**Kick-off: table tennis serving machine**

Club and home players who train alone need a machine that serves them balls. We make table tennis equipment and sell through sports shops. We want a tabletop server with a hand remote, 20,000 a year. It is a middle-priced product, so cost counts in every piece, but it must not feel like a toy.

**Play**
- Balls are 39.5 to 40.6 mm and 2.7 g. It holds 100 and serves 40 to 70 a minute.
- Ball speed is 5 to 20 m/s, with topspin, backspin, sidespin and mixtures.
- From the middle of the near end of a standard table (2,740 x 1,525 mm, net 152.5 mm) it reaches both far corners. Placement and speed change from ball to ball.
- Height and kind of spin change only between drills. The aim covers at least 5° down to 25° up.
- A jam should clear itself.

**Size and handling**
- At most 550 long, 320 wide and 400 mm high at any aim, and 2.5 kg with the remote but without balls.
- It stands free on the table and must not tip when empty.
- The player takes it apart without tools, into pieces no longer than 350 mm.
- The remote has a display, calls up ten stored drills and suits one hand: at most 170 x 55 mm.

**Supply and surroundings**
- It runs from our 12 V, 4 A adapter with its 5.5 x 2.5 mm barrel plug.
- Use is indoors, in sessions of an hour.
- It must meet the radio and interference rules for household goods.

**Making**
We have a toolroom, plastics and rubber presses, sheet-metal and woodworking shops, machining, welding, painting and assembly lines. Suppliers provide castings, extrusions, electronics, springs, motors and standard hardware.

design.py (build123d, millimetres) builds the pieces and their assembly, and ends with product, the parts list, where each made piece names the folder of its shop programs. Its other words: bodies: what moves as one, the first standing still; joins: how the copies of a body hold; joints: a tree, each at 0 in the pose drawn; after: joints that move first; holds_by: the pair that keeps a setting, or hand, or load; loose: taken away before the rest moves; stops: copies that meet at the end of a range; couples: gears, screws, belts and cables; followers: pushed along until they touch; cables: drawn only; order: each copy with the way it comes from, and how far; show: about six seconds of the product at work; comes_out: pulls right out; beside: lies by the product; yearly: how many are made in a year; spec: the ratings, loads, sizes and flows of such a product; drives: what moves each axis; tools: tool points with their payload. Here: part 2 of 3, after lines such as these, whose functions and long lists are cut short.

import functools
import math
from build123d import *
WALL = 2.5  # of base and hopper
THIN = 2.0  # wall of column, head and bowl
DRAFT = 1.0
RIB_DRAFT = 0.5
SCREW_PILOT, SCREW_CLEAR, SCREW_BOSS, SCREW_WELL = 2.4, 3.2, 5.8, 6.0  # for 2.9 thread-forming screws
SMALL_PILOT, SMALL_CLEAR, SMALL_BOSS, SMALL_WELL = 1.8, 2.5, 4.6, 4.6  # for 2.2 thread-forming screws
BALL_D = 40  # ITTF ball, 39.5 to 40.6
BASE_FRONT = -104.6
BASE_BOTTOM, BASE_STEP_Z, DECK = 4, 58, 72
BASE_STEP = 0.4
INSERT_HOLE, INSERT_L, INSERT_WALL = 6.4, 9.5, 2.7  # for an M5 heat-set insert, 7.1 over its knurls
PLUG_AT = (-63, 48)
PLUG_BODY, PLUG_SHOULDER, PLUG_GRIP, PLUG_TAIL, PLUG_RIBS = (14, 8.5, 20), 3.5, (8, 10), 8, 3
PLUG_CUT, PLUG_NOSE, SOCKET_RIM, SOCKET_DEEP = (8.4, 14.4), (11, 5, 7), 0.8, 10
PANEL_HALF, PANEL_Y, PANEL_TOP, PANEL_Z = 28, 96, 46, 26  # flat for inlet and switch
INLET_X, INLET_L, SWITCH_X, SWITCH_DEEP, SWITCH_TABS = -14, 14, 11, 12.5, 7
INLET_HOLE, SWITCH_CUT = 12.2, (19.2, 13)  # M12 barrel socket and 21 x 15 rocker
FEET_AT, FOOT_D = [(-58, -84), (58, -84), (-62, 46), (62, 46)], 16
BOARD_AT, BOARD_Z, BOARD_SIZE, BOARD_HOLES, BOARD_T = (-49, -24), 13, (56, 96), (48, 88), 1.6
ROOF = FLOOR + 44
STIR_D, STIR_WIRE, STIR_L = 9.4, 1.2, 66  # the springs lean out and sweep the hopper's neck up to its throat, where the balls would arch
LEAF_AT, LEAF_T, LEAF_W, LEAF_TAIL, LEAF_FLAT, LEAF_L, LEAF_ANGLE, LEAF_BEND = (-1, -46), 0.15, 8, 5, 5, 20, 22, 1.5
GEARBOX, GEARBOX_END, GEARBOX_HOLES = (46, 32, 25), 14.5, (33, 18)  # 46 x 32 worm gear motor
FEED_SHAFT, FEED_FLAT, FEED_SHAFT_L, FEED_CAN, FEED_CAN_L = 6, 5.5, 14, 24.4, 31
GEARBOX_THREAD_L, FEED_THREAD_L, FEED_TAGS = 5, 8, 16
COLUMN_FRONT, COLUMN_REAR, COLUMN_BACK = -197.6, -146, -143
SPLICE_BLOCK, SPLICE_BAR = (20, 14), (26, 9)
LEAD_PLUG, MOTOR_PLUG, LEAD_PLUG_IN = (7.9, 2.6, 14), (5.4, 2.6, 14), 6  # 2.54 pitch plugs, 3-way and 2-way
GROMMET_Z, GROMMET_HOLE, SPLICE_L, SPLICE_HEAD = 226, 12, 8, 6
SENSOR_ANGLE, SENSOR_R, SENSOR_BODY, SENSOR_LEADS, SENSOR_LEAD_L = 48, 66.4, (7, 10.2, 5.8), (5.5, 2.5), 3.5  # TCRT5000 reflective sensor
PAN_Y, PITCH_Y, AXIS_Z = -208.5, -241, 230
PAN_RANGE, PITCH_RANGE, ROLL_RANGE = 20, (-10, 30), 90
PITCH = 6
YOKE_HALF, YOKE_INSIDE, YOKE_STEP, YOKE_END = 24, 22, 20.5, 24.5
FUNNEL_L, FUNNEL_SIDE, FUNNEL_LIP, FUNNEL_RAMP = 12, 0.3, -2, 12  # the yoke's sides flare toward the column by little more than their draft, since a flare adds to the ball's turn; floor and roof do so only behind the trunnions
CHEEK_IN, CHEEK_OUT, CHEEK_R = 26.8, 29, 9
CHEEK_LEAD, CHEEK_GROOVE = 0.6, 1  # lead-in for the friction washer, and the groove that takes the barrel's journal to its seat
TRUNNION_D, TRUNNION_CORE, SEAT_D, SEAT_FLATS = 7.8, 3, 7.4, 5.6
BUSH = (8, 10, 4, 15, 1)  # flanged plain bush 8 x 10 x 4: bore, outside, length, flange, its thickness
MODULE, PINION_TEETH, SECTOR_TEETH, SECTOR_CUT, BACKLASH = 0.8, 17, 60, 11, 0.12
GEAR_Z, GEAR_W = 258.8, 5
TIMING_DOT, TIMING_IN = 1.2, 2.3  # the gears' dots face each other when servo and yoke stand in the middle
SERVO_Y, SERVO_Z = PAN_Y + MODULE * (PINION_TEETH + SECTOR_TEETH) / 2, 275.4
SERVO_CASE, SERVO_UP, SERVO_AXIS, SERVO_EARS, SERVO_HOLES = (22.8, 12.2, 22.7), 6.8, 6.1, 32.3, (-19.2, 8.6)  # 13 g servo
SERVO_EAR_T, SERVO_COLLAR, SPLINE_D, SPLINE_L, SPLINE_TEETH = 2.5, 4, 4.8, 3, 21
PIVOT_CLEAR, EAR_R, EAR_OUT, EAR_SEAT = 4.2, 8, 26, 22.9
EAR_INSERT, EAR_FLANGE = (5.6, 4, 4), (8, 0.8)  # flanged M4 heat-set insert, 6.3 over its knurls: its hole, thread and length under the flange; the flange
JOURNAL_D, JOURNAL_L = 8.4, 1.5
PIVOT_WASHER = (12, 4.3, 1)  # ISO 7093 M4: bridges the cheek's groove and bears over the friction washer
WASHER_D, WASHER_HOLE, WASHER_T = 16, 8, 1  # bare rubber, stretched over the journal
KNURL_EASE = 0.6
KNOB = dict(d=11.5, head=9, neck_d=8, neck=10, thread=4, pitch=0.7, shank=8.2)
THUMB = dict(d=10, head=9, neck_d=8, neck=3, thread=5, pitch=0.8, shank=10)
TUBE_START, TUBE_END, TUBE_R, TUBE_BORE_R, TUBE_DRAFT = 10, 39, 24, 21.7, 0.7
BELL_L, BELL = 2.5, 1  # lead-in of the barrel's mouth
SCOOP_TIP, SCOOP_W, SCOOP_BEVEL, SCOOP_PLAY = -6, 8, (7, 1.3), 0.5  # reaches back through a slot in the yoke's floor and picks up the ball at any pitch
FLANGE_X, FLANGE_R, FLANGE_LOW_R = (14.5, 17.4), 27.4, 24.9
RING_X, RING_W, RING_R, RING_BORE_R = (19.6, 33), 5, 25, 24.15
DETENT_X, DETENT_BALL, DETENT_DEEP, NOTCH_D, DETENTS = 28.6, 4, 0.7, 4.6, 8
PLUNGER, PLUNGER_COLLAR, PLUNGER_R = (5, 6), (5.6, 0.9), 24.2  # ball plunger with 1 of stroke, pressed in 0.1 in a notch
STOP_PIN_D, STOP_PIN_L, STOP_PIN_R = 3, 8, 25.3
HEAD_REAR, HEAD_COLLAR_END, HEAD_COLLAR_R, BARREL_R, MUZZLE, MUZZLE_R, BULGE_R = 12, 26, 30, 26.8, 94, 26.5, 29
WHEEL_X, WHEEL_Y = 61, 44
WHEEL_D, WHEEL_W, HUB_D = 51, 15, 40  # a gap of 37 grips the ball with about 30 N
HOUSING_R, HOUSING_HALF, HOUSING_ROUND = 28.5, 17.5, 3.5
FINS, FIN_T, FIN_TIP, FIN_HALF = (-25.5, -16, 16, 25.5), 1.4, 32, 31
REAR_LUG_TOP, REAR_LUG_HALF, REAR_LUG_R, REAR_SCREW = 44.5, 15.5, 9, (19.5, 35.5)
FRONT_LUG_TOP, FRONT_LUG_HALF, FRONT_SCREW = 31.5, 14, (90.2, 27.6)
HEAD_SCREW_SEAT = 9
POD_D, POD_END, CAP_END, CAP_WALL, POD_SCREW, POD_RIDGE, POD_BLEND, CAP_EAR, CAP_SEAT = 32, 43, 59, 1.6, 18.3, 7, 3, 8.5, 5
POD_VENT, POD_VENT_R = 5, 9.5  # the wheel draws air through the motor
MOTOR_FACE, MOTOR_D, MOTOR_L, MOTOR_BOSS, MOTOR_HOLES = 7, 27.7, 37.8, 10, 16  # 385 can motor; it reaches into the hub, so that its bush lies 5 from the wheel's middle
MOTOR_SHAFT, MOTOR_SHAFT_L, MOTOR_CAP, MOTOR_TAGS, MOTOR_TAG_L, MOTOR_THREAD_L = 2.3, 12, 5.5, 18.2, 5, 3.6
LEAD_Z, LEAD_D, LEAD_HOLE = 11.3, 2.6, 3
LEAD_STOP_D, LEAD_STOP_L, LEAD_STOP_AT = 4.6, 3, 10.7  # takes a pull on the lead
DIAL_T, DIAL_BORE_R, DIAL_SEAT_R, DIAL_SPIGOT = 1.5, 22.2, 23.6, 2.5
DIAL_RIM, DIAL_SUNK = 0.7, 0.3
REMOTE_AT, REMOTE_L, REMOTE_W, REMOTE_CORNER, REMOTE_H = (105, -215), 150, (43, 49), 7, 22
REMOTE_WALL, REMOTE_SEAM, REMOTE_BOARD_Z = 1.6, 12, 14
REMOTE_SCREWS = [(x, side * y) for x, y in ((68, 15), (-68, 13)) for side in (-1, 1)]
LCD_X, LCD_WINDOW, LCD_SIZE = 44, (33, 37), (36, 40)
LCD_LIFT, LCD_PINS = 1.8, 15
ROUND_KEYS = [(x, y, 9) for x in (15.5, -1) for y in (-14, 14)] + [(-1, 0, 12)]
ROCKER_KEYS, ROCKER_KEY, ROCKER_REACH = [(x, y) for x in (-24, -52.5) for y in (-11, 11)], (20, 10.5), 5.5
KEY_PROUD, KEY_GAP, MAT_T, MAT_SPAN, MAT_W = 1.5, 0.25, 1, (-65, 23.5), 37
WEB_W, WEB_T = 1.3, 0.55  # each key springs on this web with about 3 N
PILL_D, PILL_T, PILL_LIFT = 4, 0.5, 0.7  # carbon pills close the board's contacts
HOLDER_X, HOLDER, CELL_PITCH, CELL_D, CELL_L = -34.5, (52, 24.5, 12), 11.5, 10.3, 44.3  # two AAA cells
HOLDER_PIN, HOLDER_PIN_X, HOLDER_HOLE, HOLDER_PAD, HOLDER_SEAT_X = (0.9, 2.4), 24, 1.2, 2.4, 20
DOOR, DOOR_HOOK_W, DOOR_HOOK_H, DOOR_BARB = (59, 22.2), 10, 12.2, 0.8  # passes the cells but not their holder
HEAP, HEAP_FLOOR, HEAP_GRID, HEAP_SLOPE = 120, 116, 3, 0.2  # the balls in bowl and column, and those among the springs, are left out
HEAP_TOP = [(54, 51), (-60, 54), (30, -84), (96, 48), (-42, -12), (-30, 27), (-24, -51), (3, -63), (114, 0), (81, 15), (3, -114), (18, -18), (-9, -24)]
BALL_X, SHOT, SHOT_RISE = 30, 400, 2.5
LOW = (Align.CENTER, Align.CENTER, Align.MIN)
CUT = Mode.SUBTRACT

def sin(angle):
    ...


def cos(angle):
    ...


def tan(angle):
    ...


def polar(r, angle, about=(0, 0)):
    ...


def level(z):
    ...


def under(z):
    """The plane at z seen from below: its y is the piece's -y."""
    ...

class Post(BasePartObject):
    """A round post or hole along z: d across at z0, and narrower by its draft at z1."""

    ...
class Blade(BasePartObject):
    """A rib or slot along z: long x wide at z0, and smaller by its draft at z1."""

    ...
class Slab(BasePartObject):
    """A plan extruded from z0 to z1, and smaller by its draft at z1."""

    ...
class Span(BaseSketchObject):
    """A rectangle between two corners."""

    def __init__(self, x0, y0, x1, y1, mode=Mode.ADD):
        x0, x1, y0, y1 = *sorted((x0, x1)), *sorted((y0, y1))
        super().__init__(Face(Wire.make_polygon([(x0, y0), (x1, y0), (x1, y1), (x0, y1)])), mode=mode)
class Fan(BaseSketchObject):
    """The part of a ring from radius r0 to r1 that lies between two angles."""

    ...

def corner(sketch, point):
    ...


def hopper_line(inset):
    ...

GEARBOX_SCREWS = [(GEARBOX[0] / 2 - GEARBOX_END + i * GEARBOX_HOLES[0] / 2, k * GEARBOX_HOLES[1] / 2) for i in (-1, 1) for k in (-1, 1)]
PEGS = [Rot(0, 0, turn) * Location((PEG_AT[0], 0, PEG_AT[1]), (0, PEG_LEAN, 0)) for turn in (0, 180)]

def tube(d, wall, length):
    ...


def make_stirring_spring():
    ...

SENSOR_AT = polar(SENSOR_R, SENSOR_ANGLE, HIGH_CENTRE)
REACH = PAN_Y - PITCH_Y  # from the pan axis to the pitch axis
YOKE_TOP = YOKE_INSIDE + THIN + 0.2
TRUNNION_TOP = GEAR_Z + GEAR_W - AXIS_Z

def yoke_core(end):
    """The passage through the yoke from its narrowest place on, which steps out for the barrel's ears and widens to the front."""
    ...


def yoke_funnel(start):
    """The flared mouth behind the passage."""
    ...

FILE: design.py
def yoke_grooves():
    """The grooves that lead the barrel's journals to the pivot, and the slot for its scoop."""
    r, mouth = JOURNAL_D / 2 + 0.1, REACH + CHEEK_R + 1
    with BuildPart() as grooves:
        with BuildSketch(Plane.XZ):
            with BuildLine():
                Polyline((REACH, r), (mouth - 4, r + 0.1), (mouth, r + 1), (mouth, -r - 1), (mouth - 4, -r - 0.1), (REACH, -r))
                ThreePointArc((REACH, -r), (REACH - r, 0), (REACH, r))
            make_face()
        extrude(amount=CHEEK_OUT, both=True)
        with Locations(Rot(0, 90, 0)):
            Blade(2 * CHEEK_R, 2 * (CHEEK_IN + CHEEK_GROOVE), REACH - r - 1, mouth, -RIB_DRAFT, mode=Mode.INTERSECT)
        with BuildSketch(level(-YOKE_TOP)):
            half, root = SCOOP_W / 2 + SCOOP_PLAY, REACH + SCOOP_TIP + YOKE_TOP * sin(PITCH_RANGE[0]) - SCOOP_PLAY
            Polygon((root, -half), (mouth, -half - 0.3), (mouth, half + 0.3), (root, half), align=None)
        extrude(amount=THIN + 1)
    return grooves.part


def sector_seat(more):
    """The upper trunnion's end, with two flats for the sector."""
    with BuildSketch() as seat:
        Circle(SEAT_D / 2 + more)
        Rectangle(2 * SEAT_D, SEAT_FLATS + 2 * more, mode=Mode.INTERSECT)
    return seat.sketch


def make_yoke():
    """X runs forward from the pan axis, Z up along it."""
    gap = math.dist((YOKE_END, YOKE_TOP), (REACH, 0))
    touch = math.degrees(math.atan2(YOKE_TOP, YOKE_END - REACH) - math.acos(CHEEK_R / gap))
    core, funnel, grooves, seat = yoke_core(60), yoke_funnel(-8), yoke_grooves(), sector_seat(0)
    with BuildSketch() as plan:
        Polygon((0, 0), (YOKE_END, 0), (YOKE_END, YOKE_HALF), (FUNNEL_L, YOKE_HALF), (0, YOKE_HALF + FUNNEL_SIDE / 2), align=None)
        mirror(about=Plane.XZ)
        Span(YOKE_STEP, -CHEEK_OUT, REACH + CHEEK_R + 1, CHEEK_OUT)
        Circle(TRUNNION_D / 2 + THIN)
    with BuildPart() as yoke:
        for side in (-1, 1):
            Slab(plan.sketch, 0, side * YOKE_TOP)
        with BuildSketch(Plane.XZ):
            with BuildLine():
                Polyline(polar(CHEEK_R, touch, (REACH, 0)), (YOKE_END, YOKE_TOP), (-8, YOKE_TOP), (-8, -YOKE_TOP), (YOKE_END, -YOKE_TOP), polar(CHEEK_R, -touch, (REACH, 0)))
                ThreePointArc(polar(CHEEK_R, -touch, (REACH, 0)), (REACH + CHEEK_R, 0), polar(CHEEK_R, touch, (REACH, 0)))
            make_face()
        extrude(amount=CHEEK_OUT + 1, both=True, mode=Mode.INTERSECT)
        add([core, funnel], mode=CUT)
        chamfer(yoke.edges().filter_by(lambda edge: edge.center().X > YOKE_END + 1 and abs(abs(edge.center().Y) - CHEEK_IN) < 0.2), CHEEK_LEAD)
        for plane, angle in zip((level(-YOKE_TOP), under(YOKE_TOP)), PITCH_RANGE):  # floor and roof run on, and stop the barrel
            tongue = REACH + (TUBE_START - YOKE_TOP * sin(abs(angle))) / cos(angle)
            with BuildSketch(plane):
                Polygon((YOKE_END - 1, -16), (tongue, -11), (tongue, 11), (YOKE_END - 1, 16), align=None)
            extrude(amount=THIN)
        add(grooves, mode=CUT)
        with Locations(Location((REACH, 0, 0), (90, 0, 0))):
            Cylinder(PIVOT_CLEAR / 2, 3 * CHEEK_OUT, mode=CUT)
        Slab(seat, GEAR_Z - AXIS_Z, TRUNNION_TOP, TUBE_DRAFT)
        for side, end in ((1, TRUNNION_TOP), (-1, GEAR_Z - AXIS_Z)):
            Post(TRUNNION_D, side * YOKE_TOP, side * (GEAR_Z - AXIS_Z - 0.3), TUBE_DRAFT)
            Post(TRUNNION_D - 0.1, side * (GEAR_Z - AXIS_Z - 0.3), side * (GEAR_Z - AXIS_Z), 20)
            Post(TRUNNION_CORE, side * end, side * (YOKE_TOP + 1), TUBE_DRAFT, CUT)
    return yoke.part


def gear_plan(teeth, numbers):
    """Involute teeth of those numbers on their root circle; tooth 0 points along x."""
    pitch = MODULE * teeth / 2
    base, root, tip = pitch * cos(20), pitch - 1.25 * MODULE, pitch + MODULE
    involute = lambda r: math.degrees(math.sqrt(max((r / base) ** 2 - 1, 0)) - math.acos(min(base / r, 1)))
    half = lambda r: math.degrees((math.pi * MODULE / 2 - BACKLASH) / (2 * pitch)) + involute(pitch) - involute(r)
    start = max(base, root)
    flank = [(r, half(r)) for r in (start, pitch, tip)]
    with BuildSketch() as tooth:
        with BuildLine():
            for side in (-1, 1):
                ThreePointArc(*[polar(r, side * a) for r, a in flank])
            Line(polar(tip, -half(tip)), polar(tip, half(tip)))
            Polyline(polar(start, -half(start)), polar(root - 0.3, -half(start)), polar(root - 0.3, half(start)), polar(start, half(start)))
        make_face()
    with BuildSketch() as plan:
        if len(numbers) == teeth:
            Circle(root)
        else:
            Fan(0, root, (numbers[0] - 0.5) * 360 / teeth, (numbers[-1] + 0.5) * 360 / teeth)
        with Locations(*[Rot(0, 0, k * 360 / teeth) for k in numbers]):
            add(tooth.sketch)
    return plan.sketch


def make_pan_sector():
    teeth, seat = gear_plan(SECTOR_TEETH, range(-(SECTOR_CUT // 2), SECTOR_CUT // 2 + 1)), sector_seat(-0.04)
    with BuildPart() as sector:
        with BuildSketch():
            add(teeth)
            Circle(SEAT_D / 2 + 2.4)
        extrude(amount=GEAR_W)
        with BuildSketch(level(THIN)):  # cored to an even wall
            Fan(SEAT_D / 2 + 3, MODULE * SECTOR_TEETH / 2 - 3.2, -24, 24)
        extrude(amount=GEAR_W, mode=CUT)
        Slab(seat, 0, GEAR_W, TUBE_DRAFT, CUT)
        with Locations((MODULE * SECTOR_TEETH / 2 - TIMING_IN, 0)):
            Post(TIMING_DOT, 0, 0.3, 20, CUT)
    return sector.part


def spline_plan(more):
    with BuildSketch() as plan:
        Polygon(*[polar(SPLINE_D / 2 + more - 0.25 * (k % 2), k * 180 / SPLINE_TEETH) for k in range(2 * SPLINE_TEETH)], align=None)
    return plan.sketch


PINION_SOCKET, PINION_SEAT, PINION_W = SPLINE_L - 0.3, SPLINE_L + 1.3, GEAR_W + 1


def make_pan_pinion():
    """z = 0 is the face toward the servo."""
    teeth, socket = gear_plan(PINION_TEETH, range(PINION_TEETH)), spline_plan(0.02)
    with BuildPart() as pinion:
        extrude(teeth, PINION_W)
        extrude(socket, PINION_SOCKET, mode=CUT)  # 21-tooth servo spline
        Post(2.2, 0, PINION_W, 0, CUT)
        Post(6, PINION_SEAT, PINION_W, 0, CUT)
        with Locations((TIMING_IN - MODULE * PINION_TEETH / 2, 0)):
            Post(TIMING_DOT, PINION_W, PINION_W - 0.3, 20, CUT)
    return pinion.part


def make_friction_washer():
    with BuildPart() as washer:
        Cylinder(WASHER_D / 2, WASHER_T, align=LOW)
        Cylinder(WASHER_HOLE / 2, WASHER_T, align=LOW, mode=CUT)
    return washer.part


def thread_relief(thread, pitch):
    """The width of the groove at a thread's end, and the radius of its floor."""
    return 2 * pitch, thread / 2 - 0.7 * pitch


def knurled_screw(d, head, neck_d, neck, thread, pitch, shank):
    """The neck's end face lies on z = 0, and the thread points to -z."""
    (relief, core), ease = thread_relief(thread, pitch), KNURL_EASE
    with BuildPart() as screw:
        with BuildSketch(Plane.XZ):
            Polygon((0, -shank), (core, -shank), (thread / 2, thread / 2 - core - shank), (thread / 2, -relief), (core, -relief), (core, 0), (neck_d / 2, 0), (neck_d / 2, neck),
                    (d / 2 - ease, neck), (d / 2, neck + ease), (d / 2, neck + head), (0, neck + head), align=None)
        revolve(axis=Axis.Z)
        chamfer(screw.edges().filter_by(GeomType.CIRCLE).group_by(Axis.Z)[-1], ease)
    return screw.part


def make_pitch_knob():
    return knurled_screw(**KNOB)


def make_thumb_screw():
    return knurled_screw(**THUMB)


# ================================================================ Head

STOP_X = sum(FLANGE_X) / 2
STOP_ANGLE = ROLL_RANGE + math.degrees(math.asin(STOP_PIN_D / 2 / (STOP_PIN_R + 0.3)))


def make_rear_barrel():
    lean, ear_end, waist = tan(TUBE_DRAFT), HEAD_REAR - 0.4, TUBE_START + BELL_L
    front = TUBE_R - (TUBE_END - FLANGE_X[1]) * lean
    with BuildPart() as ear:
        with BuildSketch(Plane.XZ):
            root, inside = TUBE_START - 3.5, lambda x: TUBE_BORE_R + 0.05 + (waist - x) * lean
            Polygon((waist, TUBE_BORE_R - 3), (waist, TUBE_BORE_R + 0.2), (ear_end, TUBE_BORE_R + 0.4), (ear_end, EAR_OUT + ear_end * lean), (-EAR_R, EAR_OUT - EAR_R * lean),
                    (-EAR_R, inside(-EAR_R)), (root, inside(root)), (TUBE_START, TUBE_BORE_R - 3), align=None)
        extrude(amount=EAR_R + 2, both=True)
        with BuildSketch():
            with BuildLine():
                Polyline((0, EAR_R), (waist, EAR_R + 1), (waist, -EAR_R - 1), (0, -EAR_R))
                ThreePointArc((0, -EAR_R), (-EAR_R, 0), (0, EAR_R))
            make_face()
        extrude(amount=EAR_OUT + 1, mode=Mode.INTERSECT)
        with Locations(Rot(0, 90, 0)):  # the ear's root follows the bore
            Post(2 * TUBE_BORE_R, waist, 0, -TUBE_DRAFT, CUT)
        Post(JOURNAL_D, EAR_OUT - 0.2, EAR_OUT + JOURNAL_L, DRAFT)
        chamfer(ear.edges().group_by(Axis.Z)[-1], 0.3)
        Post(EAR_INSERT[0], TUBE_BORE_R - 1, EAR_OUT + JOURNAL_L, 0, CUT)
        with BuildSketch(Plane((0, 0, EAR_SEAT), x_dir=(cos(RIB_DRAFT), 0, -sin(RIB_DRAFT)), z_dir=(sin(RIB_DRAFT), 0, cos(RIB_DRAFT)))):  # the insert's flange lies below the ball's way, and takes the clamp's pull
            r = EAR_FLANGE[0] / 2 + 0.2
            with BuildLine():
                Polyline((0, r), (-EAR_R, r + 0.15), (-EAR_R, -r - 0.15), (0, -r))
                ThreePointArc((0, -r), (r, 0), (0, r))
            make_face()
        extrude(amount=-2, mode=CUT)
        mirror(about=Plane.XY)
    with BuildPart() as scoop:
        with BuildSketch():
            knee, rise = SCOOP_TIP + SCOOP_BEVEL[0], lambda x: (waist - x) * lean
            Polygon((waist, -TUBE_BORE_R), (knee, -TUBE_BORE_R - rise(knee)), (SCOOP_TIP, -TUBE_BORE_R - SCOOP_BEVEL[1]), (SCOOP_TIP, rise(SCOOP_TIP) - TUBE_R + 0.1), (waist, 0.1 - TUBE_R), align=None)
        revolve(axis=Axis.X)
        with Locations(Location((0, -TUBE_R, 0), (0, 90, 0))):
            Blade(SCOOP_W, TUBE_R, waist, SCOOP_TIP, TUBE_DRAFT, mode=Mode.INTERSECT)
    with BuildPart() as barrel:
        with BuildSketch():
            Polygon((TUBE_START, TUBE_BORE_R + BELL), (waist, TUBE_BORE_R), (TUBE_END, TUBE_BORE_R + (TUBE_END - waist) * lean), (TUBE_END, front - 0.4), (TUBE_END - 0.5, front), (FLANGE_X[1], TUBE_R - 0.02),
                    (FLANGE_X[1], FLANGE_R - 0.1), (FLANGE_X[0], FLANGE_R), (FLANGE_X[0], TUBE_R), (TUBE_START, TUBE_R - 0.1), align=None)
        revolve(axis=Axis.X)
        with BuildSketch(Plane.YZ.offset(FLANGE_X[0])):  # the stop pin runs in this cut-out
            Fan(FLANGE_LOW_R, FLANGE_R + 1, 180 - STOP_ANGLE, 180 + STOP_ANGLE)
        extrude(amount=FLANGE_X[1] - FLANGE_X[0], mode=CUT)
        with Locations(Rot(0, 90, 0)):  # notches for the spin settings
            with PolarLocations(TUBE_R - DETENT_DEEP + NOTCH_D / 2, DETENTS):
                Post(NOTCH_D, DETENT_X - 3, TUBE_END + 1, -TUBE_DRAFT, CUT)
        add([ear.part, scoop.part])
    return barrel.part


def make_slide_ring():
    return tube(2 * RING_R, RING_R - RING_BORE_R, RING_W)


def pod_plan(d, ridge):
    """A motor's pod with the two ridges for its cap's screws."""
    with BuildSketch() as plan:
        Circle(d / 2)
        SlotCenterToCenter(2 * POD_SCREW, ridge)
        fillet(plan.vertices().filter_by(lambda v: abs(v.X) < d / 2 and abs(v.Y) > 1), POD_BLEND)
    return plan.sketch


def housing_body(inset):
    with BuildPart() as body:
        with BuildSketch():
            with Locations((WHEEL_X, 0)):
                SlotCenterToCenter(2 * WHEEL_Y, 2 * (HOUSING_R - inset), rotation=90)
        extrude(amount=HOUSING_HALF - inset, taper=DRAFT)
        fillet(body.edges().group_by(Axis.Z)[-1], HOUSING_ROUND - inset)
    return body.part


def rear_lug_plan(inset):
    top = REAR_LUG_TOP - inset
    with BuildSketch() as plan:
        Span(HEAD_REAR + 0.3 + inset, -top, WHEEL_X - HOUSING_R + 1.5 - inset * 0.75, top)
        fillet(plan.vertices().group_by(Axis.X)[0], REAR_LUG_R - inset)
    return plan.sketch


def turned_half(points, rounds=()):
    """The half above the parting of a body turned about the barrel's axis."""
    with BuildPart() as body:
        with BuildSketch() as profile:
            Polygon((points[0][0], 0), (points[-1][0], 0), *points[::-1], align=None)
            for k, r in rounds:
                fillet(corner(profile, points[k]), r)
        revolve(axis=Axis.X, revolution_arc=180)
    return body.part


def head_bore():
    """The bore of a half, with a groove for the barrel's flange and one for each slide ring."""
    land, seat, groove_r = TUBE_R + 0.3, RING_R + 0.03, FLANGE_R + 0.3
    steps = [(HEAD_REAR - 1, land), (FLANGE_X[0] - 0.3, land), (FLANGE_X[0] - 0.15, groove_r), (FLANGE_X[1] + 0.15, groove_r), (FLANGE_X[1] + 0.3, land)]
    for x in RING_X:
        cored = [(x + 1.3, seat), (x + 1.45, groove_r), (x + 3.55, groove_r), (x + 3.7, seat)] if x < HEAD_COLLAR_END else []
        steps += [(x - 0.2, land), (x - 0.15, seat), *cored, (x + RING_W + 0.15, seat), (x + RING_W + 0.2, land)]
    steps += [(TUBE_END + 1, land), (TUBE_END + 2, seat), (MUZZLE - 5, seat), (MUZZLE - 4, DIAL_SEAT_R), (MUZZLE + 1, DIAL_SEAT_R)]
    return turned_half(steps)


def make_head_half():
    """One moulding for both sides: its motor pod lies low, and its screw heads high."""
    front = WHEEL_X + FINS[-1]
    barrel = turned_half([(HEAD_REAR, TUBE_R), (HEAD_REAR + 0.25, HEAD_COLLAR_R), (HEAD_COLLAR_END + 1, HEAD_COLLAR_R), (HEAD_COLLAR_END + 2, BARREL_R), (front, BARREL_R), (front, BULGE_R),
                          (MUZZLE - 3.2, BULGE_R), (MUZZLE - 2.6, MUZZLE_R), (MUZZLE, MUZZLE_R)], [(2, 2.5), (6, 2)])
    bore = head_bore()
    housing, wheel_room, lug, lug_room = housing_body(0), housing_body(THIN), rear_lug_plan(0), rear_lug_plan(THIN)
    pod, ridged, screws = (WHEEL_X, -WHEEL_Y), pod_plan(POD_D, POD_RIDGE + 0.4), [(WHEEL_X + side * POD_SCREW, -WHEEL_Y) for side in (-1, 1)]
    with BuildPart() as rooms:
        add(wheel_room)
        with Locations(FRONT_SCREW, (FRONT_SCREW[0], -FRONT_SCREW[1])):
            Post(SMALL_WELL + 2.4, -1, HOUSING_HALF, -RIB_DRAFT, CUT)
        extrude(lug_room, REAR_LUG_HALF - THIN, taper=DRAFT)
    with BuildPart() as half:
        add(housing)
        add(barrel)
        extrude(lug, REAR_LUG_HALF, taper=DRAFT)
        with BuildSketch() as block:
            Span(front - 1.5, -FRONT_LUG_TOP, MUZZLE - 0.1, FRONT_LUG_TOP)
            fillet(block.vertices().group_by(Axis.X)[-1], 2)
        extrude(amount=FRONT_LUG_HALF, taper=RIB_DRAFT)
        for x in FINS:
            with BuildSketch(Plane.YZ.offset(WHEEL_X + x - FIN_T), mode=Mode.PRIVATE) as fin:
                with BuildLine():
                    ThreePointArc((-FIN_HALF, HOUSING_HALF - 0.5), (0, FIN_TIP), (FIN_HALF, HOUSING_HALF - 0.5))
                    Polyline((FIN_HALF, HOUSING_HALF - 0.5), (FIN_HALF, HOUSING_HALF - 2), (-FIN_HALF, HOUSING_HALF - 2), (-FIN_HALF, HOUSING_HALF - 0.5))
                make_face()
            with BuildPart(mode=Mode.PRIVATE) as blade:
                extrude(fin.sketch, 2 * FIN_T)
                with Locations((WHEEL_X + x, 0)):
                    Blade(FIN_T, 3 * FIN_HALF, FIN_TIP + 0.5, HOUSING_HALF - 3, -RIB_DRAFT - 0.2, mode=Mode.INTERSECT)
            add(blade.part)
        add(rooms.part, mode=CUT)
        for side in (-1, 1):
            with Locations((REAR_SCREW[0], side * REAR_SCREW[1])):
                Post(SCREW_BOSS + 0.4, 0, REAR_LUG_HALF - 1, -RIB_DRAFT)
                Post(SCREW_WELL + 2.2, HEAD_SCREW_SEAT - THIN, REAR_LUG_HALF - 1, -RIB_DRAFT)
            with Locations((DETENT_X + 0.3, side * (PLUNGER_R + 1))):  # cradle of the ball plunger
                Blade(PLUNGER[0] + 3.4, 2 * PLUNGER[1] + 1.6, 0, REAR_LUG_HALF - 1, -RIB_DRAFT)
            with Locations((DETENT_X, side * PLUNGER_R)):
                Blade(3, 2 * PLUNGER[1], 0, REAR_LUG_HALF - THIN, mode=CUT)
            with Locations((STOP_X, side * (REAR_SCREW[1] - 3))):  # cradle of the stop pin
                Blade(STOP_PIN_D + 2, 9.6, 0, REAR_LUG_HALF - 1, -RIB_DRAFT)
        with Locations(pod):
            Slab(ridged, HOUSING_HALF - 1, POD_END)
            Post(POD_D, HOUSING_HALF - 1, MOTOR_FACE - THIN)
        add(bore, mode=CUT)
        with Locations(((TUBE_END + MUZZLE - 2.5) / 2, 0)):  # rail that centres the ball between the wheels
            Blade(MUZZLE - TUBE_END - 5, 1.6, BALL_D / 2 + 1.8, RING_R + 0.5, -DRAFT)
        with Locations(pod):
            Post(MOTOR_D + 0.2, MOTOR_FACE, POD_END, -RIB_DRAFT, CUT)
            Post(MOTOR_BOSS + 0.1, MOTOR_FACE - THIN, MOTOR_FACE, 0, CUT)
            with Locations((-MOTOR_HOLES / 2, 0), (MOTOR_HOLES / 2, 0)):
                Post(2.8, MOTOR_FACE - THIN, MOTOR_FACE, 0, CUT)
            with Locations((0, -POD_VENT_R), (0, POD_VENT_R)):
                Post(POD_VENT, MOTOR_FACE - THIN, MOTOR_FACE, 0, CUT)
        with Locations(*screws):
            Post(SMALL_PILOT, POD_END, POD_END - 9, mode=CUT)
            Post(3, HOUSING_HALF - THIN, POD_END - 11, mode=CUT)
        for side in (-1, 1):
            with Locations(Location((DETENT_X, 0, 0), (-90 * side, 0, 0))):
                Post(PLUNGER[0], PLUNGER_R, PLUNGER_R + PLUNGER[1], 0, CUT)
                Post(PLUNGER_COLLAR[0] + 0.1, TUBE_R - 2, PLUNGER_R + PLUNGER_COLLAR[1], 0, CUT)
            with Locations(Location((STOP_X, 0, 0), (-90 * side, 0, 0))):
                Post(STOP_PIN_D + 0.04, FLANGE_LOW_R, STOP_PIN_R + STOP_PIN_L, 0, CUT)
        for (x, y), well, clear, pilot in ((REAR_SCREW, SCREW_WELL - 0.2, SCREW_CLEAR, SCREW_PILOT), (FRONT_SCREW, SMALL_WELL, SMALL_CLEAR, SMALL_PILOT)):
            with Locations((x, y), (x, -y)):
                Post(well, HEAD_SCREW_SEAT, HOUSING_HALF + 3, -RIB_DRAFT, CUT)
            with Locations((x, y)):
                Post(clear + 0.1, 0, HEAD_SCREW_SEAT, mode=CUT)
                Post(clear + 1.15, 0, 1.5, 5, CUT)
            with Locations((x, -y)):
                Post(clear + 1, 0.5, -1.2, 5)  # spigot that locates the other half
                Post(pilot, -2, HEAD_SCREW_SEAT, mode=CUT)
    return half.part


CAP_D = POD_D - 2 * (POD_END - HOUSING_HALF + 1) * tan(RIB_DRAFT)
CAP_L = CAP_END - POD_END


def lead_hole(reach):
    with BuildPart() as hole:
        with Locations(Location((0, 0, LEAD_Z), (90, 0, 0))):
            Post(LEAD_HOLE, CAP_D / 2 - CAP_WALL - 1, CAP_D / 2 + reach, 0)
    return hole.part


def make_motor_cap():
    hole, eared = lead_hole(1), pod_plan(CAP_D, POD_RIDGE)
    with BuildPart() as cap:
        Post(CAP_D - 2 * CAP_EAR * tan(DRAFT), CAP_EAR, CAP_L, DRAFT)
        fillet(cap.edges().group_by(Axis.Z)[-1], 1.2)
        Slab(eared, 0, CAP_EAR, DRAFT)
        Post(CAP_D - 2 * CAP_WALL, 0, CAP_L - CAP_WALL, DRAFT, CUT)
        with Locations((-POD_SCREW, 0), (POD_SCREW, 0)):
            Post(SMALL_CLEAR, 0, CAP_SEAT, -RIB_DRAFT, CUT)
            Post(SMALL_WELL - 0.2, CAP_SEAT, CAP_EAR, -RIB_DRAFT, CUT)
        add(hole, mode=CUT)
    return cap.part


HUB_RIDGE = 0.9  # keys the tyre
HUB_BOSS, HUB_PUNCH, HUB_WINDOW = 7, 1.5, 5.5  # a hole to drive the shaft out, and two for the motor's screws and a puller


def make_wheel_hub():
    r, half, ease = HUB_D / 2, WHEEL_W / 2, WHEEL_W / 2 * tan(DRAFT)
    bore, nose = MOTOR_SHAFT - 0.08, MOTOR_FACE - THIN - 0.5
    with BuildPart() as hub:
        with BuildSketch(Plane.XZ):
            Polygon((0, 0), (r + HUB_RIDGE, 0), (r + HUB_RIDGE, 0.8), (r, 1.6), (r - ease, half), (r - 1.7, half), (r - 1.7 - ease, 1), (0, 1), align=None)
            mirror(about=Plane.XZ)
        revolve(axis=Axis.Z)
        Post(HUB_BOSS, 0, nose, DRAFT)
        Post(HUB_BOSS, 0, -half, DRAFT)
        Post(bore, nose, MOTOR_FACE - MOTOR_SHAFT_L, 0, CUT)  # the shaft bottoms in it, which sets the wheel on the ball's middle
        Post(bore + 0.8, nose, nose - 0.5, 40, CUT)
        Post(HUB_PUNCH, 0, -half, 0, CUT)
        with Locations((-MOTOR_HOLES / 2, 0), (MOTOR_HOLES / 2, 0)):
            Post(HUB_WINDOW, -1, 1, 0, CUT)
    return hub.part


def make_tyre():
    r, half, ease = HUB_D / 2, WHEEL_W / 2, WHEEL_W / 2 * tan(DRAFT)
    with BuildPart() as tyre:
        with BuildSketch(Plane.XZ) as section:
            Polygon((r - ease, -half), (WHEEL_D / 2, -half), (WHEEL_D / 2, half), (r - ease, half), (r, 1.6), (r + HUB_RIDGE, 0.8), (r + HUB_RIDGE, -0.8), (r, -1.6), align=None)
            fillet(section.vertices().group_by(Axis.X)[-1], 1.2)
        revolve(axis=Axis.Z)
    return tyre.part


def make_spin_dial():
    """Its back lies on z = 0. Ticks mark the four pure spins, and dashes the mixed ones."""
    middle = (MUZZLE_R + DIAL_BORE_R) / 2
    with BuildPart() as dial:
        Post(2 * MUZZLE_R, 0, DIAL_T, 5)
        Post(2 * DIAL_SEAT_R - 0.1, 0, -DIAL_SPIGOT, DRAFT)
        Post(2 * DIAL_BORE_R, -DIAL_SPIGOT, DIAL_T, -DRAFT, CUT)
        with BuildSketch(level(DIAL_T)):
            Circle(MUZZLE_R - DIAL_RIM)
            Circle(DIAL_BORE_R + DIAL_RIM, mode=CUT)
        extrude(amount=-DIAL_SUNK, mode=CUT)
        with BuildSketch(level(DIAL_T - DIAL_SUNK)):
            for angle in range(0, 360, 90):
                Fan(middle - 0.7, middle + 0.7, angle + 35, angle + 55)
            with PolarLocations(middle, 4):
                Rectangle(2.2, 1)
        extrude(amount=-0.25, mode=CUT)
    return dial.part


# ================================================================ Boards and remote


def make_main_board():
    with BuildPart() as board:
        with BuildSketch():
            RectangleRounded(*BOARD_SIZE, 2)
            with GridLocations(*BOARD_HOLES, 2, 2):
                Circle(2.7 / 2, mode=CUT)
        extrude(amount=BOARD_T)
    return board.part


REMOTE_BOARD_TOP = REMOTE_BOARD_Z + BOARD_T
REMOTE_BOARD_INSET = REMOTE_WALL + 0.9


def remote_plan(inset):
    end, (tail, head) = REMOTE_L / 2 - inset, (w / 2 - inset for w in REMOTE_W)
    with BuildSketch() as plan:
        Polygon((-end, -tail), (end, -head), (end, head), (-end, tail), align=None)
        fillet(plan.vertices(), REMOTE_CORNER - inset)
    return plan.sketch


def remote_body(inset, top):
    """The remote's upper or lower half as a solid; with an inset, the room inside it."""
    plan = remote_plan(inset)
    with BuildPart() as body:
        with BuildSketch((level if top else under)(REMOTE_SEAM)):
            add(plan)
        extrude(amount=(REMOTE_H - REMOTE_SEAM if top else REMOTE_SEAM) - inset, taper=1.5)
        fillet(body.edges().group_by(Axis.Z)[-1 if top else 0], (2.2 if top else 3) - inset)
    return body.part


def keys_plan(more):
    with BuildSketch() as keys:
        for x, y, d in ROUND_KEYS:
            with Locations((x, y)):
                Circle(d / 2 + more)
        with Locations(*ROCKER_KEYS):
            RectangleRounded(ROCKER_KEY[0] + 2 * more, ROCKER_KEY[1] + 2 * more, 2 + more)
    return keys.sketch


KEY_CONTACTS = [(x, y) for x, y, d in ROUND_KEYS] + [(x + side * ROCKER_REACH, y) for x, y in ROCKER_KEYS for side in (1, -1)]
HOLDER_PINS = [(HOLDER_X + HOLDER_PIN_X, side * CELL_PITCH / 2) for side in (-1, 1)]


def make_remote_front():
    outside, room, keys = remote_body(0, True), remote_body(REMOTE_WALL, True), keys_plan(KEY_GAP)
    ceiling = REMOTE_H - REMOTE_WALL
    with BuildPart() as shell:
        add(outside)
        add(room, mode=CUT)
        with Locations(*REMOTE_SCREWS):
            Post(SMALL_BOSS, REMOTE_BOARD_TOP, ceiling + 0.5, -DRAFT)
            Post(SMALL_PILOT, REMOTE_BOARD_TOP, ceiling + 0.6, mode=CUT)
        with Locations((MAT_SPAN[1] - 1, 0), ((ROCKER_KEYS[0][0] + ROCKER_KEYS[-1][0]) / 2, 0), (-10.5, 0)):  # ribs that hold the keymat down
            Blade(1.1, MAT_W - 4, REMOTE_BOARD_TOP + MAT_T, ceiling + 0.5, -DRAFT)
        with BuildSketch(level(ceiling)):
            add(keys)
            with Locations((LCD_X, 0)):
                RectangleRounded(*LCD_WINDOW, 2.5)
        extrude(amount=REMOTE_WALL, mode=CUT)
    return shell.part

DOOR_ENDS = [HOLDER_X + side * DOOR[0] / 2 for side in (-1, 1)]


def make_remote_back():
    outside, room = remote_body(0, False), remote_body(REMOTE_WALL, False)
    with BuildPart() as shell:
        add(outside)
        add(room, mode=CUT)
        for side in (-1, 1):  # tabs that locate the front
            for x in (-45, 0, 45):
                half = (REMOTE_W[0] + (REMOTE_W[1] - REMOTE_W[0]) * (x / REMOTE_L + 0.5)) / 2
                with Locations((x, side * (half - REMOTE_WALL - 1.35))):
                    Blade(1.2, 2.4, REMOTE_BOARD_Z, 1, -RIB_DRAFT)
                with Locations((x, side * (half - REMOTE_WALL - 0.1))):
                    Blade(1.2, 1.2, REMOTE_SEAM, 2, -RIB_DRAFT)
        with Locations(*REMOTE_SCREWS):
            Post(SMALL_WELL + 2.4, REMOTE_BOARD_Z, 1, -RIB_DRAFT)
            Post(SMALL_WELL, REMOTE_BOARD_Z - REMOTE_WALL, -1, -RIB_DRAFT, CUT)
            Post(SMALL_CLEAR, REMOTE_BOARD_Z - REMOTE_WALL, REMOTE_BOARD_Z, 0, CUT)
        for x, side in zip(DOOR_ENDS, (-1, 1)):  # walls that the door's hooks catch on
            with Locations((x + side * 0.9, 0)):
                Blade(1.5, DOOR_HOOK_W + 2, 1, DOOR_HOOK_H - 1.6)
        with Locations((HOLDER_X, 0)):  # seats that locate the cell holder and hold it against the board
            with GridLocations(2 * HOLDER_SEAT_X, HOLDER[1] + 0.6, 2, 2):
                Blade(4, 2.4, 1, REMOTE_BOARD_Z - HOLDER[2])
            with GridLocations(2 * HOLDER_SEAT_X, HOLDER[1] + 2.6, 2, 2):
                Blade(1.2, 2.4, 1, 6)
        with BuildSketch():
            with Locations((HOLDER_X, 0)):
                RectangleRounded(DOOR[0] + 0.3, DOOR[1] + 0.3, 2)
        extrude(amount=REMOTE_WALL + 0.1, mode=CUT)
    return shell.part


def make_battery_door():
    end = DOOR[0] / 2
    with BuildPart() as door:
        with BuildSketch():
            RectangleRounded(*DOOR, 2)
            with Locations((0, DOOR[1] / 2)):  # for a fingernail
                SlotOverall(10, 2.4, mode=CUT)
        extrude(amount=REMOTE_WALL)
        with BuildSketch(Plane.XZ):
            catch, tip = DOOR_HOOK_H - 1.7, DOOR_HOOK_H + 0.8  # the barb lets go on a 45 degree ramp
            Polygon((end - 1.15, 1), (end, 1), (end, catch), (end + DOOR_BARB, catch + DOOR_BARB), (end + DOOR_BARB, catch + DOOR_BARB + 0.3), (end - 0.05, tip), (end - 0.95, tip), align=None)
            mirror(about=Plane.YZ)
        extrude(amount=DOOR_HOOK_W / 2, both=True)
    return door.part


def make_keymat():
    """Its underside lies on z = 0. Each key stands on a thin web."""
    keys, skirts, wells = keys_plan(0), keys_plan(WEB_W + 0.6), keys_plan(WEB_W)
    with BuildPart() as mat:
        with BuildSketch():
            Span(MAT_SPAN[0], -MAT_W / 2, MAT_SPAN[1], MAT_W / 2)
            add(skirts)
        extrude(amount=MAT_T)
        extrude(skirts, MAT_T + 0.5 + WEB_T)
        extrude(keys, REMOTE_H + KEY_PROUD - REMOTE_BOARD_TOP)
        fillet(mat.edges().group_by(Axis.Z)[-1], 0.8)
        extrude(wells, MAT_T + 0.5, mode=CUT)
        with Locations(*KEY_CONTACTS):  # a stud for each contact pill
            Post(PILL_D, MAT_T + 0.6, PILL_LIFT + PILL_T, 0)
        with Locations(*HOLDER_PINS):  # room for the cell holder's solder joints
            Post(HOLDER_PAD + 0.4, 0, MAT_T, 0, CUT)
    return mat.part


def make_remote_board():
    plan = remote_plan(REMOTE_BOARD_INSET)
    with BuildPart() as board:
        with BuildSketch():
            add(plan)
            with Locations(*REMOTE_SCREWS):
                Circle(2.7 / 2, mode=CUT)
            with Locations(*HOLDER_PINS):
                Circle(HOLDER_HOLE / 2, mode=CUT)
        extrude(amount=BOARD_T)
    return board.part


# ================================================================ Bought pieces


def pan_head_screw(d, length, head_d, head, tip_d, tip):
    """The head bears on z = 0, and the shank points to -z."""
    with BuildPart() as screw:
        with BuildSketch(Plane.XZ):
            with BuildLine():
                Polyline((head_d / 3, head), (0, head), (0, -length), (tip_d / 2, -length), (d / 2, tip - length), (d / 2, 0), (head_d / 2, 0), (head_d / 2, head / 2))
                TangentArc((head_d / 2, head / 2), (head_d / 3, head), tangent=(0, 1))
            make_face()
        revolve(axis=Axis.Z)
        for turn in (0, 90):  # cross recess
            Blade(head_d / 2, d / 4, head, head / 2, 8, turn, CUT)
    return screw.part


def tapping_screw(d, length):
    head_d, head = {2.2: (4.2, 1.8), 2.9: (5.5, 2.4)}[d]
    return pan_head_screw(d, length, head_d, head, d / 5, 0.8 * d)


def machine_screw(d, length):
    """ISO 7045."""
    head_d, head = {2: (4, 1.6), 2.5: (5, 2.1), 3: (5.6, 2.4), 4: (8, 3.1)}[d]
    return pan_head_screw(d, length, head_d, head, 0.78 * d, 0.11 * d)


def heat_set_insert(hole, thread, length, flange=None):
    """It reaches from z = 0 down into its hole."""
    with BuildPart() as insert:
        Post(hole + 0.08, 0, -length, 0)  # the knurls, which melt 0.35 deep into the hole's wall, are left off
        if flange:
            Post(flange[0], 0, flange[1], 0)
        Post(thread, length, -length, 0, CUT)
    return insert.part


def make_pivot_washer():
    outside, bore, thick = PIVOT_WASHER
    return tube(outside, (outside - bore) / 2, thick)


def make_foot():
    with BuildPart() as foot:
        Post(FOOT_D, 0, -BASE_BOTTOM, 18)
    return foot.part


def make_detent_body():
    """The ball plunger's sleeve, with its mouth on z = 0."""
    with BuildPart() as body:
        Post(PLUNGER[0], 0, PLUNGER[1], 0)
        Post(PLUNGER_COLLAR[0], 0, PLUNGER_COLLAR[1], 0)
        Post(DETENT_BALL + 0.1, 0, PLUNGER[1] - 0.5, 0, CUT)  # its spring and the lip that keeps the ball are left off
    return body.part


def make_detent_ball():
    with BuildPart() as ball:
        Sphere(DETENT_BALL / 2)
    return ball.part


def make_stop_pin():
    with BuildPart() as pin:
        Cylinder(STOP_PIN_D / 2, STOP_PIN_L, align=LOW)
        chamfer(pin.edges().filter_by(GeomType.CIRCLE), 0.3)
    return pin.part


def make_ball():
    with BuildPart() as ball:
        Sphere(BALL_D / 2)
    return ball.part


def make_pan_bush():
    bore, outside, length, flange, thick = BUSH
    with BuildPart() as bush:
        Post(outside, 0, thick - length, 0)
        chamfer(bush.edges().group_by(Axis.Z)[0], 0.3)
        Post(flange, 0, thick, 0)
        Post(bore, thick, thick - length, 0, CUT)
    return bush.part


def make_wheel_motor():
    """Its face lies on z = 0, and the shaft points to +z."""
    with BuildPart() as motor:
        Post(MOTOR_D, 0, MOTOR_CAP - MOTOR_L, 0)
        fillet(motor.edges().group_by(Axis.Z)[-1], 0.9)
        Post(MOTOR_D - 1, MOTOR_CAP - MOTOR_L, -MOTOR_L, 0)
        Post(MOTOR_BOSS, 2, -MOTOR_L - MOTOR_TAG_L / 2, 0)
        with Locations((-MOTOR_TAGS / 2, 0), (MOTOR_TAGS / 2, 0)):
            Blade(0.4, 2.8, -MOTOR_L, -MOTOR_L - MOTOR_TAG_L, 0)
        Post(MOTOR_SHAFT + 0.04, 2, -4, 0, CUT)
        with Locations((-MOTOR_HOLES / 2, 0), (MOTOR_HOLES / 2, 0)):
            Post(2.5, 0, -MOTOR_THREAD_L, 0, CUT)
    return motor.part


def make_wheel_shaft():
    with BuildPart() as shaft:
        Post(MOTOR_SHAFT, -3.9, MOTOR_SHAFT_L, 0)  # the knurl that bites into the hub is left off
        chamfer(shaft.edges().group_by(Axis.Z)[-1], 0.2)
    return shaft.part


FEED_CAN_END = GEARBOX[0] - GEARBOX_END + FEED_CAN_L


def make_feed_motor():
    """Its mounting face lies on z = 0, and the motor points to +x."""
    long, wide, high = GEARBOX
    with BuildPart() as motor:
        with BuildSketch():
            with Locations((long / 2 - GEARBOX_END, 0)):
                RectangleRounded(long, wide, 3)
        extrude(amount=-high)
        Post(10, 0, 0.8, 0)
        with Locations(Location((0, 0, -high / 2), (0, 90, 0))):
            Post(FEED_CAN, long - GEARBOX_END, FEED_CAN_END, 0)
            Post(10, FEED_CAN_END, FEED_CAN_END + 2.4, 0)
            with Locations((0, -FEED_TAGS / 2), (0, FEED_TAGS / 2)):
                Blade(2.8, 0.5, FEED_CAN_END, FEED_CAN_END + 8, 0)
        Post(FEED_SHAFT + 0.1, 0.8, -high, 0, CUT)
        with Locations(*GEARBOX_SCREWS):
            Post(3, 0, -GEARBOX_THREAD_L, 0, CUT)
    return motor.part


def make_feed_shaft():
    with BuildPart() as shaft:
        Post(FEED_SHAFT, -GEARBOX[2], FEED_SHAFT_L, 0)
        chamfer(shaft.edges().filter_by(GeomType.CIRCLE), 0.4)
        with BuildSketch(level(FEED_SHAFT_L)):
            Span(FEED_FLAT - FEED_SHAFT / 2, -4, 4, 4)
        extrude(amount=-11, mode=CUT)
        Post(3, FEED_SHAFT_L, FEED_SHAFT_L - FEED_THREAD_L, 0, CUT)
    return shaft.part


SPLINE_TOP = SERVO_UP + SERVO_COLLAR + SPLINE_L


def make_servo_case():
    """Its ears stand on z = 0, and its output is the z axis."""
    long, wide, high = SERVO_CASE
    middle = (SERVO_AXIS - long / 2, 0)
    with BuildPart() as case:
        with BuildSketch(level(SERVO_UP)):
            with Locations(middle):
                RectangleRounded(long, wide, 0.6)
        extrude(amount=-high)
        with BuildSketch():
            with Locations(middle):
                RectangleRounded(SERVO_EARS, wide, 1)
            with Locations(*[(x, 0) for x in SERVO_HOLES]):
                Circle(1.15, mode=CUT)
        extrude(amount=SERVO_EAR_T)
        Post(11.6, SERVO_UP, SERVO_UP + SERVO_COLLAR, 0)
        with Locations((-6.6, 0)):
            Post(5.6, SERVO_UP, SERVO_UP + SERVO_COLLAR, 0)
        Post(SPLINE_D + 0.2, SERVO_UP + SERVO_COLLAR, SERVO_UP + SERVO_COLLAR - 2, 0, CUT)
    return case.part


def make_servo_output():
    spline = spline_plan(0)
    with BuildPart() as output:
        Post(SPLINE_D, SERVO_UP + SERVO_COLLAR - 2, SPLINE_TOP - SPLINE_L + 0.2, 0)
        with BuildSketch(level(SPLINE_TOP)):
            add(spline)
        extrude(amount=-SPLINE_L)
        Post(2, SPLINE_TOP, SPLINE_TOP - 4, 0, CUT)
    return output.part


def make_ball_sensor():
    """It looks along -x."""
    with BuildPart() as sensor:
        Box(*SENSOR_BODY)
        with Locations(Rot(0, 90, 0)):
            with GridLocations(0, 3.5, 1, 2):
                Post(3, -SENSOR_BODY[0] / 2, 0.5 - SENSOR_BODY[0] / 2, 30, CUT)
            with GridLocations(*SENSOR_LEADS[::-1], 2, 2):
                Blade(0.5, 0.5, SENSOR_BODY[0] / 2, SENSOR_BODY[0] / 2 + SENSOR_LEAD_L, 0)
    return sensor.part


def make_inlet():
    """Barrel socket for a 5.5 x 2.5 plug; the panel's face is z = 0."""
    with BuildPart() as inlet:
        Post(13.8, 0, 2, 0)
        chamfer(inlet.edges().group_by(Axis.Z)[-1], 0.5)
        Post(12, 0, -INLET_L, 0)
        Post(6.3, 2, -8, 0, CUT)
        Post(2.45, -8, 1, 0)
        with Locations((0, -4), (0, 0), (0, 4)):
            Blade(2.2, 0.4, -INLET_L, -INLET_L - 4.5, 0)
    return inlet.part


def make_inlet_nut():
    with BuildPart() as nut:
        with BuildSketch():
            RegularPolygon(7, 6, major_radius=False, rotation=30)
            Circle(6, mode=CUT)
        extrude(amount=-4.3)
    return nut.part


def snap_body(cut, deep, wall):
    """A body that fills a panel's cut-out behind z = 0, with a wedge at each end that catches behind the wall."""
    end = cut[0] / 2 - 0.15
    with BuildPart() as body:
        Blade(cut[0] - 0.3, cut[1] - 0.3, 0, -deep, 0)
        with BuildSketch(Plane.XZ):
            Polygon((end, -wall), (end + 0.6, -wall - 0.2), (end, -0.7 * deep), align=None)
            mirror(about=Plane.YZ)
        extrude(amount=cut[1] / 5, both=True)
    return body.part


def make_switch_housing():
    body = snap_body(SWITCH_CUT, SWITCH_DEEP, WALL)
    with BuildPart() as housing:
        with BuildSketch():
            RectangleRounded(21, 15, 1)
        extrude(amount=2)
        chamfer(housing.edges().group_by(Axis.Z)[-1], 0.5)
        add(body)
        Blade(SWITCH_CUT[0] - 2.3, SWITCH_CUT[1] - 1.7, 2, -4.6, 0, mode=CUT)
        with Locations(Location((0, 0, 1), (90, 0, 0))):
            Cylinder(0.65, SWITCH_CUT[1] - 0.8, mode=CUT)
        with Locations((0, 0), (-SWITCH_TABS, 0)):
            Blade(0.8, 4.8, -SWITCH_DEEP, -SWITCH_DEEP - 7.5, 0)
    return housing.part


def make_switch_rocker():
    r = SWITCH_CUT[0] / 2 - 1.3
    with BuildPart() as rocker:
        with BuildSketch(Plane.XZ):
            with Locations(Location((0, 1), 10)):
                Circle(r)
                Polygon((0, 1.3), (-r, 2.8), (-r, -2), (r, -2), (r, 2.8), align=None, mode=Mode.INTERSECT)
        extrude(amount=SWITCH_CUT[1] / 2 - 1, both=True)
        with Locations(Location((0, 0, 1), (90, 0, 0))):
            Cylinder(0.6, SWITCH_CUT[1] - 0.9)
    return rocker.part


def make_harness_socket():
    """Long side along x; the panel's face is z = 0."""
    body = snap_body(PLUG_CUT[::-1], SOCKET_DEEP, WALL + BASE_STEP)
    with BuildPart() as socket:
        Blade(PLUG_CUT[1] + 1.6, PLUG_CUT[0] + 1.6, 0, SOCKET_RIM, 0)
        add(body)
        Blade(*PLUG_NOSE[:2], SOCKET_RIM, -PLUG_NOSE[2], 0, mode=CUT)
        with Locations((0, PLUG_NOSE[1] / 2)):  # keyway
            Blade(2, 1.2, SOCKET_RIM, -PLUG_NOSE[2], 0, mode=CUT)
        with GridLocations(2.5, 2.5, 4, 2):
            Blade(0.6, 0.6, -SOCKET_DEEP, -SOCKET_DEEP - 3, 0)
    return socket.part


def make_harness_plug():
    wide, thick, long = PLUG_BODY
    with BuildPart() as plug:
        with BuildSketch(Plane.XZ) as outline:
            Span(-wide / 2, 0, wide / 2, long)
            chamfer(outline.vertices().group_by(Axis.Y)[-1], PLUG_SHOULDER)
        extrude(amount=thick / 2, both=True)
        fillet(plug.edges().filter_by(lambda edge: edge.center().Z > 1), 1.5)
        for side in (-1, 1):  # hollows for finger and thumb
            with BuildSketch(Plane.XZ.offset(side * thick / 2)):
                with Locations((0, long / 2 - 1.5)):
                    RectangleRounded(*PLUG_GRIP, 1.5)
            extrude(amount=0.5, both=True, mode=CUT)
        Post(4.8, long, long + PLUG_TAIL, 0)
        for k in range(PLUG_RIBS):  # strain relief
            start = long + k * PLUG_TAIL / PLUG_RIBS
            Post(7 - 0.5 * k, start + 0.8, start + PLUG_TAIL / PLUG_RIBS, 5)
        Blade(PLUG_NOSE[0] + 0.06, PLUG_NOSE[1] + 0.06, 0, -PLUG_NOSE[2], 0)
        with Locations((0, PLUG_NOSE[1] / 2)):  # key
            Blade(1.9, 1.1, 0, -PLUG_NOSE[2], 0)
    return plug.part


LEAD_SOCKETS = [Location((side * SPLICE_BLOCK[0] / 4.25, -SPLICE_BLOCK[1], -(THIN + SPLICE_L) / 2), (90, 0, 0)) for side in (-1, 1)]
MOTOR_SOCKETS = [Plane((side * SPLICE_BAR[0] / 2, 0, SPLICE_HEAD / 2), x_dir=(0, side, 0), z_dir=(side, 0, 0)).location for side in (1, -1)]


def make_harness_splice():
    """The harness branches in this moulded bush, which the column's halves trap; the wall's face is z = 0."""
    with BuildPart() as splice:
        Post(GROMMET_HOLE + 4, 0, SPLICE_HEAD, 0)
        Post(GROMMET_HOLE + 4, -THIN - 0.1, -SPLICE_L, 0)
        fillet(splice.edges().group_by(Axis.Z)[0] + splice.edges().group_by(Axis.Z)[-1], 1)
        Post(GROMMET_HOLE, 0, -THIN - 0.1, 0)
        with Locations((0, -SPLICE_BLOCK[1] / 2)):  # sockets for servo and sensor
            Blade(*SPLICE_BLOCK, -THIN - 0.1, -SPLICE_L, 0)
        Blade(*SPLICE_BAR, 0, SPLICE_HEAD, 0)  # sockets for the wheel motors, outside the column
        for sockets, (wide, thick, _) in ((LEAD_SOCKETS, LEAD_PLUG), (MOTOR_SOCKETS, MOTOR_PLUG)):
            with Locations(*sockets):
                Blade(wide - 0.06, thick - 0.06, 0, -LEAD_PLUG_IN, 0, mode=CUT)
                with Locations((0, thick / 2)):  # keyway
                    Blade(1.3, 1.2, 0, -LEAD_PLUG_IN, 0, mode=CUT)
    return splice.part


def keyed_plug(wide, thick, long):
    """The socket's mouth is z = 0."""
    with BuildPart() as plug:
        Blade(wide, thick, -LEAD_PLUG_IN, long - LEAD_PLUG_IN, 0)
        with Locations((0, thick / 2)):  # key
            Blade(1.1, 1, -LEAD_PLUG_IN, 0, 0)
    return plug.part


def make_lead_stop():
    return tube(LEAD_STOP_D, (LEAD_STOP_D - LEAD_D) / 2, LEAD_STOP_L)


def make_contact_pill():
    with BuildPart() as pill:
        Post(PILL_D, PILL_LIFT, PILL_LIFT + PILL_T, 0)
    return pill.part


def make_display():
    with BuildPart() as display:
        Blade(*LCD_SIZE, LCD_LIFT, REMOTE_H - REMOTE_WALL - REMOTE_BOARD_TOP, 0)
        with Locations((-LCD_PINS, 0), (LCD_PINS, 0)):  # its pin strip and a pad stand it clear of the radio's leads
            Blade(2.5, 12.7, 0, LCD_LIFT, 0)
    return display.part


CELL_Z = 1.5 + CELL_D / 2


def make_cell_holder():
    long, wide, high = HOLDER
    with BuildPart() as holder:
        with BuildSketch():
            RectangleRounded(long, wide, 1)
        extrude(amount=high)
        with Locations((0, -CELL_PITCH / 2), (0, CELL_PITCH / 2)):
            Blade(long - 3, CELL_D + 0.4, 1.5, high, 0, mode=CUT)
        Blade(long / 2, 2 * wide, high, high / 2, 0, mode=CUT)  # room for fingers
        for side in (-1, 1):
            with Locations(Location((0, side * CELL_PITCH / 2, CELL_Z), (0, 90 * side, 0))):
                Post(3.4, long / 2 - 1, CELL_L / 2, 0)  # contact stud
                Post(6.4, 1 - long / 2, -CELL_L / 2, 18)  # conical spring
            with Locations((HOLDER_PIN_X, side * CELL_PITCH / 2)):
                Post(HOLDER_PIN[0], 0, -HOLDER_PIN[1], 0)
    return holder.part


def make_cell():
    with BuildPart() as cell:
        Post(CELL_D, 0, CELL_L - 1.2, 0)
        chamfer(cell.edges().filter_by(GeomType.CIRCLE), 0.4)
        Post(3.7, CELL_L - 1.2, CELL_L, 0)
    return cell.part


# ================================================================ Places

SIDEWAYS = Plane.YZ.location  # the column's halves
YOKE = Location((0, PAN_Y, AXIS_Z), (0, 0, -90))
AIM = (0, -cos(PITCH), sin(PITCH))
HEAD = Plane((0, PITCH_Y, AXIS_Z), x_dir=AIM, z_dir=(-1, 0, 0)).location
FLIP = Rot(180, 0, 0)
HALVES = [HEAD, HEAD * FLIP]  # the right half carries the lower wheel, the left the upper
PODS = [half * Pos(WHEEL_X, -WHEEL_Y, 0) for half in HALVES]
MOTORS = [pod * Pos(0, 0, MOTOR_FACE) * FLIP for pod in PODS]
CAPS = [pod * Location((0, 0, POD_END), (0, 0, turn)) for pod, turn in zip(PODS, (0, 180))]  # both leads leave downward
DETENT_WAYS = [half * Pos(DETENT_X, 0, 0) * Rot(-90, 0, 0) for half in HALVES]
DETENT_AT = TUBE_R - DETENT_DEEP + DETENT_BALL / 2
SERVO = Plane((0, SERVO_Y, SERVO_Z), x_dir=(0, 1, 0), z_dir=(0, 0, -1)).location
PINION = SERVO * Pos(0, 0, SPLINE_TOP - PINION_SOCKET)
SENSOR = SIDEWAYS * Location(SENSOR_AT, SENSOR_ANGLE)
SPLICE = Location((0, COLUMN_BACK, GROMMET_Z), (-90, 0, 0))
PLUGS = [SPLICE * socket for socket in LEAD_SOCKETS]  # the sensor's and the servo's
MOTOR_PLUGS = [SPLICE * socket for socket in MOTOR_SOCKETS]  # the lower wheel's and the upper's
LEAF = Plane((*LEAF_AT, ROOF), x_dir=(0, -1, 0), z_dir=(0, 0, -1)).location
PANEL = Plane((0, PANEL_Y - (PANEL_Z - BASE_BOTTOM) * tan(DRAFT), PANEL_Z), x_dir=(1, 0, 0), z_dir=(0, cos(DRAFT), sin(DRAFT))).location
SOCKET = Plane((PLUG_AT[0], BASE_FRONT - BASE_STEP + (PLUG_AT[1] - BASE_BOTTOM) * tan(DRAFT), PLUG_AT[1]), x_dir=(0, sin(DRAFT), cos(DRAFT)), z_dir=(0, -cos(DRAFT), sin(DRAFT))).location
SERVED = HEAD * Location((BALL_X, BALL_D / 2 + 0.02 - TUBE_BORE_R - (BALL_X - TUBE_START - BELL_L) * tan(TUBE_DRAFT)), SHOT_RISE)
REMOTE = Location((*REMOTE_AT, 0), (0, 0, 90))
CELLS = REMOTE * Pos(HOLDER_X, 0, REMOTE_BOARD_Z) * FLIP


def heap():
    """The centres of the balls in the hopper. Each drops into the lowest hollow that the springs leave free, and the last are laid on top."""
    line = hopper_line(WALL + BALL_D / 2 + 0.03)
    wall = sorted((point.Y, point.X) for point in (line @ (k / 400) for k in range(401)))
    spring, reach = [(PEGS[0] * Pos(0, 0, z)).position for z in range(0, STIR_L + 1, 3)], (BALL_D + STIR_D) / 2 + 0.3

    @functools.cache
    def free(x, y, z):
        swept = any(math.hypot(math.hypot(x, y) - p.X, z - p.Z) < reach for p in spring)
        beneath = any(math.hypot(abs(x) - p.X, y) < reach and z < p.Z for p in spring)
        return z >= HEAP_FLOOR and not swept and not beneath

    steps = range(-40 * HEAP_GRID, 41 * HEAP_GRID, HEAP_GRID)
    heights = {(x, y): next(z for z, r in wall if r >= math.hypot(x, y)) for x in steps for y in steps if math.hypot(x, y) < wall[-1][1]}
    balls = []
    for chosen in [None] * HEAP + HEAP_TOP:
        at = chosen or min((xy for xy in heights if free(*xy, heights[xy])), key=lambda xy: heights[xy] + HEAP_SLOPE * math.hypot(*xy))
        balls.append((*at, heights[at]))
        for xy in heights:
            if (gap := math.dist(xy, at)) < BALL_D:
                heights[xy] = max(heights[xy], balls[-1][2] + math.sqrt(BALL_D**2 - gap**2))
    return balls


if __name__ == "__main__":
    head_half, motor_cap, hub, tyre = make_head_half(), make_motor_cap(), make_wheel_hub(), make_tyre()
    wheel_motor, wheel_shaft, bush, ball = make_wheel_motor(), make_wheel_shaft(), make_pan_bush(), make_ball()
    insert, thumb_screw, foot, stirring_spring = heat_set_insert(INSERT_HOLE, THUMB["thread"], INSERT_L), make_thumb_screw(), make_foot(), make_stirring_spring()
    pivot_insert, friction_washer, slide_ring, cell = heat_set_insert(*EAR_INSERT, EAR_FLANGE), make_friction_washer(), make_slide_ring(), make_cell()
    detent_ball, detent_body, lead_stop, pill = make_detent_ball(), make_detent_body(), make_lead_stop(), make_contact_pill()
